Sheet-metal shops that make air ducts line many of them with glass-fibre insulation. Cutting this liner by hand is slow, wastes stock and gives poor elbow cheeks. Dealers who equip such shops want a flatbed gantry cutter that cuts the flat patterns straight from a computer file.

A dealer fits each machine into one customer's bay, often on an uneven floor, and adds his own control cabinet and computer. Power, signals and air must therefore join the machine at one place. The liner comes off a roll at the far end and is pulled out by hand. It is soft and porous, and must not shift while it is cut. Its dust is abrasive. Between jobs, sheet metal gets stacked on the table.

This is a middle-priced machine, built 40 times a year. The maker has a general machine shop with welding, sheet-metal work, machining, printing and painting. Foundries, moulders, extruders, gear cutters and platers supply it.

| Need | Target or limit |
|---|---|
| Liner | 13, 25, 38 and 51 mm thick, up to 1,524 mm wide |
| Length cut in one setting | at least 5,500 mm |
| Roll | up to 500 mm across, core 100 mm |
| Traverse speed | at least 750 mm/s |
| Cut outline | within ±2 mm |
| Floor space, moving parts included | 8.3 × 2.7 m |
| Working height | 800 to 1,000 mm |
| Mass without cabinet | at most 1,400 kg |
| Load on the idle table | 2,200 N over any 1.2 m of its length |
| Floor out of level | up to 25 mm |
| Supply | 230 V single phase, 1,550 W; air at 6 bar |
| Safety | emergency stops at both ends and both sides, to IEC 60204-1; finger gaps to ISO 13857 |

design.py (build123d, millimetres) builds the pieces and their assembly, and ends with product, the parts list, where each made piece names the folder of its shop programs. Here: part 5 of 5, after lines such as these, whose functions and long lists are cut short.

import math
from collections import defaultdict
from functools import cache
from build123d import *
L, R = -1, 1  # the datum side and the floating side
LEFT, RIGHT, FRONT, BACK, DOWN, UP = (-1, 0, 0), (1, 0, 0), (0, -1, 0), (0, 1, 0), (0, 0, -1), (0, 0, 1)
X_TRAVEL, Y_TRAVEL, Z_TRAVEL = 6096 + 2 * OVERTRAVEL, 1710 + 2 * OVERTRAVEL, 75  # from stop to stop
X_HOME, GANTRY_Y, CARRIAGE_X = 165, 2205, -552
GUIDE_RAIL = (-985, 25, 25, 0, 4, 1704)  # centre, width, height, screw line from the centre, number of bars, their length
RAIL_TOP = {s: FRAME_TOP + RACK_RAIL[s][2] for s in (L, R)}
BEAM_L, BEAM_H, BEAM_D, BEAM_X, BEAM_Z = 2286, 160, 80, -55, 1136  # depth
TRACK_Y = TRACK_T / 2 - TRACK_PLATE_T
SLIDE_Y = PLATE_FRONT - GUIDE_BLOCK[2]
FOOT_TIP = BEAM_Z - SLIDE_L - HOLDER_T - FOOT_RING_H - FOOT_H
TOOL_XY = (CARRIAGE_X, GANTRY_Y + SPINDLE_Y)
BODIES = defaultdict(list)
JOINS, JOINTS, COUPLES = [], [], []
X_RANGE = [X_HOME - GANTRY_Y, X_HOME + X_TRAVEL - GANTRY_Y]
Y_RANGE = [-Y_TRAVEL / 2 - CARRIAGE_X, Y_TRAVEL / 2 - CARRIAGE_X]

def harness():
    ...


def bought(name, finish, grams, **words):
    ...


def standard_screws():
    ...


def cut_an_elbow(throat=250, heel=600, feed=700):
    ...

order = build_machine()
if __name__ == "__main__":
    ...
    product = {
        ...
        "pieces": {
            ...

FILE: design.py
            "Large washer M8": bought("large washer ISO 7093, size 8", "zinc steel", 6),
            **standard_screws(),
        },
        "bodies": dict(BODIES),
        "joins": JOINS,  # the welds are MIG fillets and butts; the screws of the bridge, but for the earths, get medium threadlocker
        "joints": [
            {"name": "X", "type": "slide", "on": "frame", "moves": "gantry", "at": [GUIDE_RAIL[0], GANTRY_Y, RAIL_TOP[L]], "axis": BACK,
             "range": X_RANGE},
            {"name": "Y", "type": "slide", "on": "gantry", "moves": "carriage", "at": [CARRIAGE_X, GANTRY_Y + TRACK_Y, BEAM_Z], "axis": RIGHT,
             "range": Y_RANGE},
            {"name": "Z", "type": "slide", "on": "carriage", "moves": "slide", "at": [CARRIAGE_X, GANTRY_Y + SLIDE_Y, BEAM_Z], "axis": UP,
             "range": [0, Z_TRAVEL]},
            *JOINTS,
        ],
        "stops": [
            {"joint": "X", "at": X_RANGE[0], "between": ["Truck plate-1", "X buffer-1"]},
            {"joint": "X", "at": X_RANGE[1], "between": ["Rear truck plate-1", "X buffer-2"]},
            {"joint": "Y", "at": Y_RANGE[0], "between": ["Cheek-1", "Y buffer-1"]},
            {"joint": "Y", "at": Y_RANGE[1], "between": ["Cheek-2", "Y buffer-2"]},
            {"joint": "Z", "at": 0, "between": ["Thin nut M8-1", "Shelf-1"]},
            {"joint": "Z", "at": Z_TRAVEL, "between": ["Piston rod-1", "Cylinder-1"]},
        ],
        "couples": COUPLES,  # "planet": the axle rides on the slide, and the wheel rolls on a straight track or rack
        # X and Y: 1.27 Nm x 5 x 0.9 on a pitch radius of 12.5; 847 mm/s is 3235 rpm. Z lifts with 6 bar on the rod side, less friction;
        # the regulator lowers it with 1.3 bar, which with its weight makes 100 N.
        "drives": [
            {"joint": "X", "by": ["Servo stator-1", "Servo rotor-1"], "rated": 450, "peak": 1350, "speed": 847},
            {"joint": "Y", "by": ["Servo stator-2", "Servo rotor-2"], "rated": 450, "peak": 1350, "speed": 847},
            {"joint": "Z", "by": ["Cylinder-1", "Piston rod-1"], "rated": 220, "peak": 245, "speed": 150},
            {"joint": "spindle", "by": ["Router-1", "Router spindle-1"], "rated": 0.2, "peak": 0.4, "speed": 180000},
        ],
        "tools": [{"on": "Foot-1", "at": [*TOOL_XY, FOOT_TIP], "payload_kg": 10}],
        # The cabinet stands apart (230 V, 3 kVA: isolator, breakers, filter, two servo drives with braking resistors and dynamic-brake relays,
        # router contactor, safety relay with delayed contacts, 24 V supply with a 15 s buffer, motion board).
        # Rails at the inlet:  servo phases 230 V, 2.8 A, 8.5 A peak, from each drive;  router 230 V, 3.2 A and earth, from its contactor;
        #                      24 V, 0.5 A from the supply;  5 V, 0.2 A for each encoder, from its drive;  air 6 bar.
        # Y motor: Y drive, cable 1 (4 x 1.0, screened)            Y encoder: Y drive's feedback input, cable 2
        # X motor: X drive, cable 5 (4 x 1.0, screened)            X encoder: X drive's feedback input, cable 6
        # Router: contactor and overload relay, cable 3 (3 x 1.0)  Air: hose 4 to the valve, hoses 12 and 13 on to the cylinder
        # Interface board: J1, cable 7 (24 V, 0 V, the valve's command and the three sensor signals, to the motion board)
        # X limit sensor: J2, cable 8;  Y limit sensor: J3, cable 9;  reed switch, head up: J4, cable 10;  valve coil: Q1 and J5, cable 11
        # The limit sensors conduct while they are clear of a dog, so a broken wire, a pulled plug or a blown F1 stops the axis as a limit does.
        # An axis that is switched on over a dog moves only by the operator's jog keys, at a tenth of its speed.
        # Stop buttons, two channels each to the safety relay: cables 14 and 15 to the table's ends, 16 and 17 to both trucks.
        # The stop is of category 1 (IEC 60204-1): the relay drops the router and has both drives brake at peak current (X in 26 mm and
        # 0.06 s, Y in 10 mm), and 0.3 s later its delayed contacts cut them. The valve stays as it is for 10 s, on the buffered 24 V,
        # so the cutter runs down inside the liner before the head rises.
        # Without power or on a drive's fault, the dynamic-brake relays fall shut and brake each motor through resistors across its phases.
        # The safety relay needs a reset by hand, also after a loss of power; the drives guard their motors by current and time.
        # Unless the reed switch reports the head up, the drives trip on 1 mm of following error, so that a snagged foot isn't forced on.
        # Except in a stop, both drives are limited to 0.85 Nm, and the motion board's ramps keep below that, so that the supply isn't overdrawn.
        # Earth, 2.5 mm2: cable 18 to the frame, 19 to the bridge, 20 on to the carriage. Fixed runs are held by cable ties
        # No holding brakes or fans: X and Y are level, and the pilot check keeps the head up without air.
        "cables": harness(),
        "order": order,
        "show": cut_an_elbow(),
        "carries": [{"on": ["Deck panel-3"], "newtons": 2200}],
        "spec": {"grams": 1150000, "volts": 230, "watts": 1550},
    }
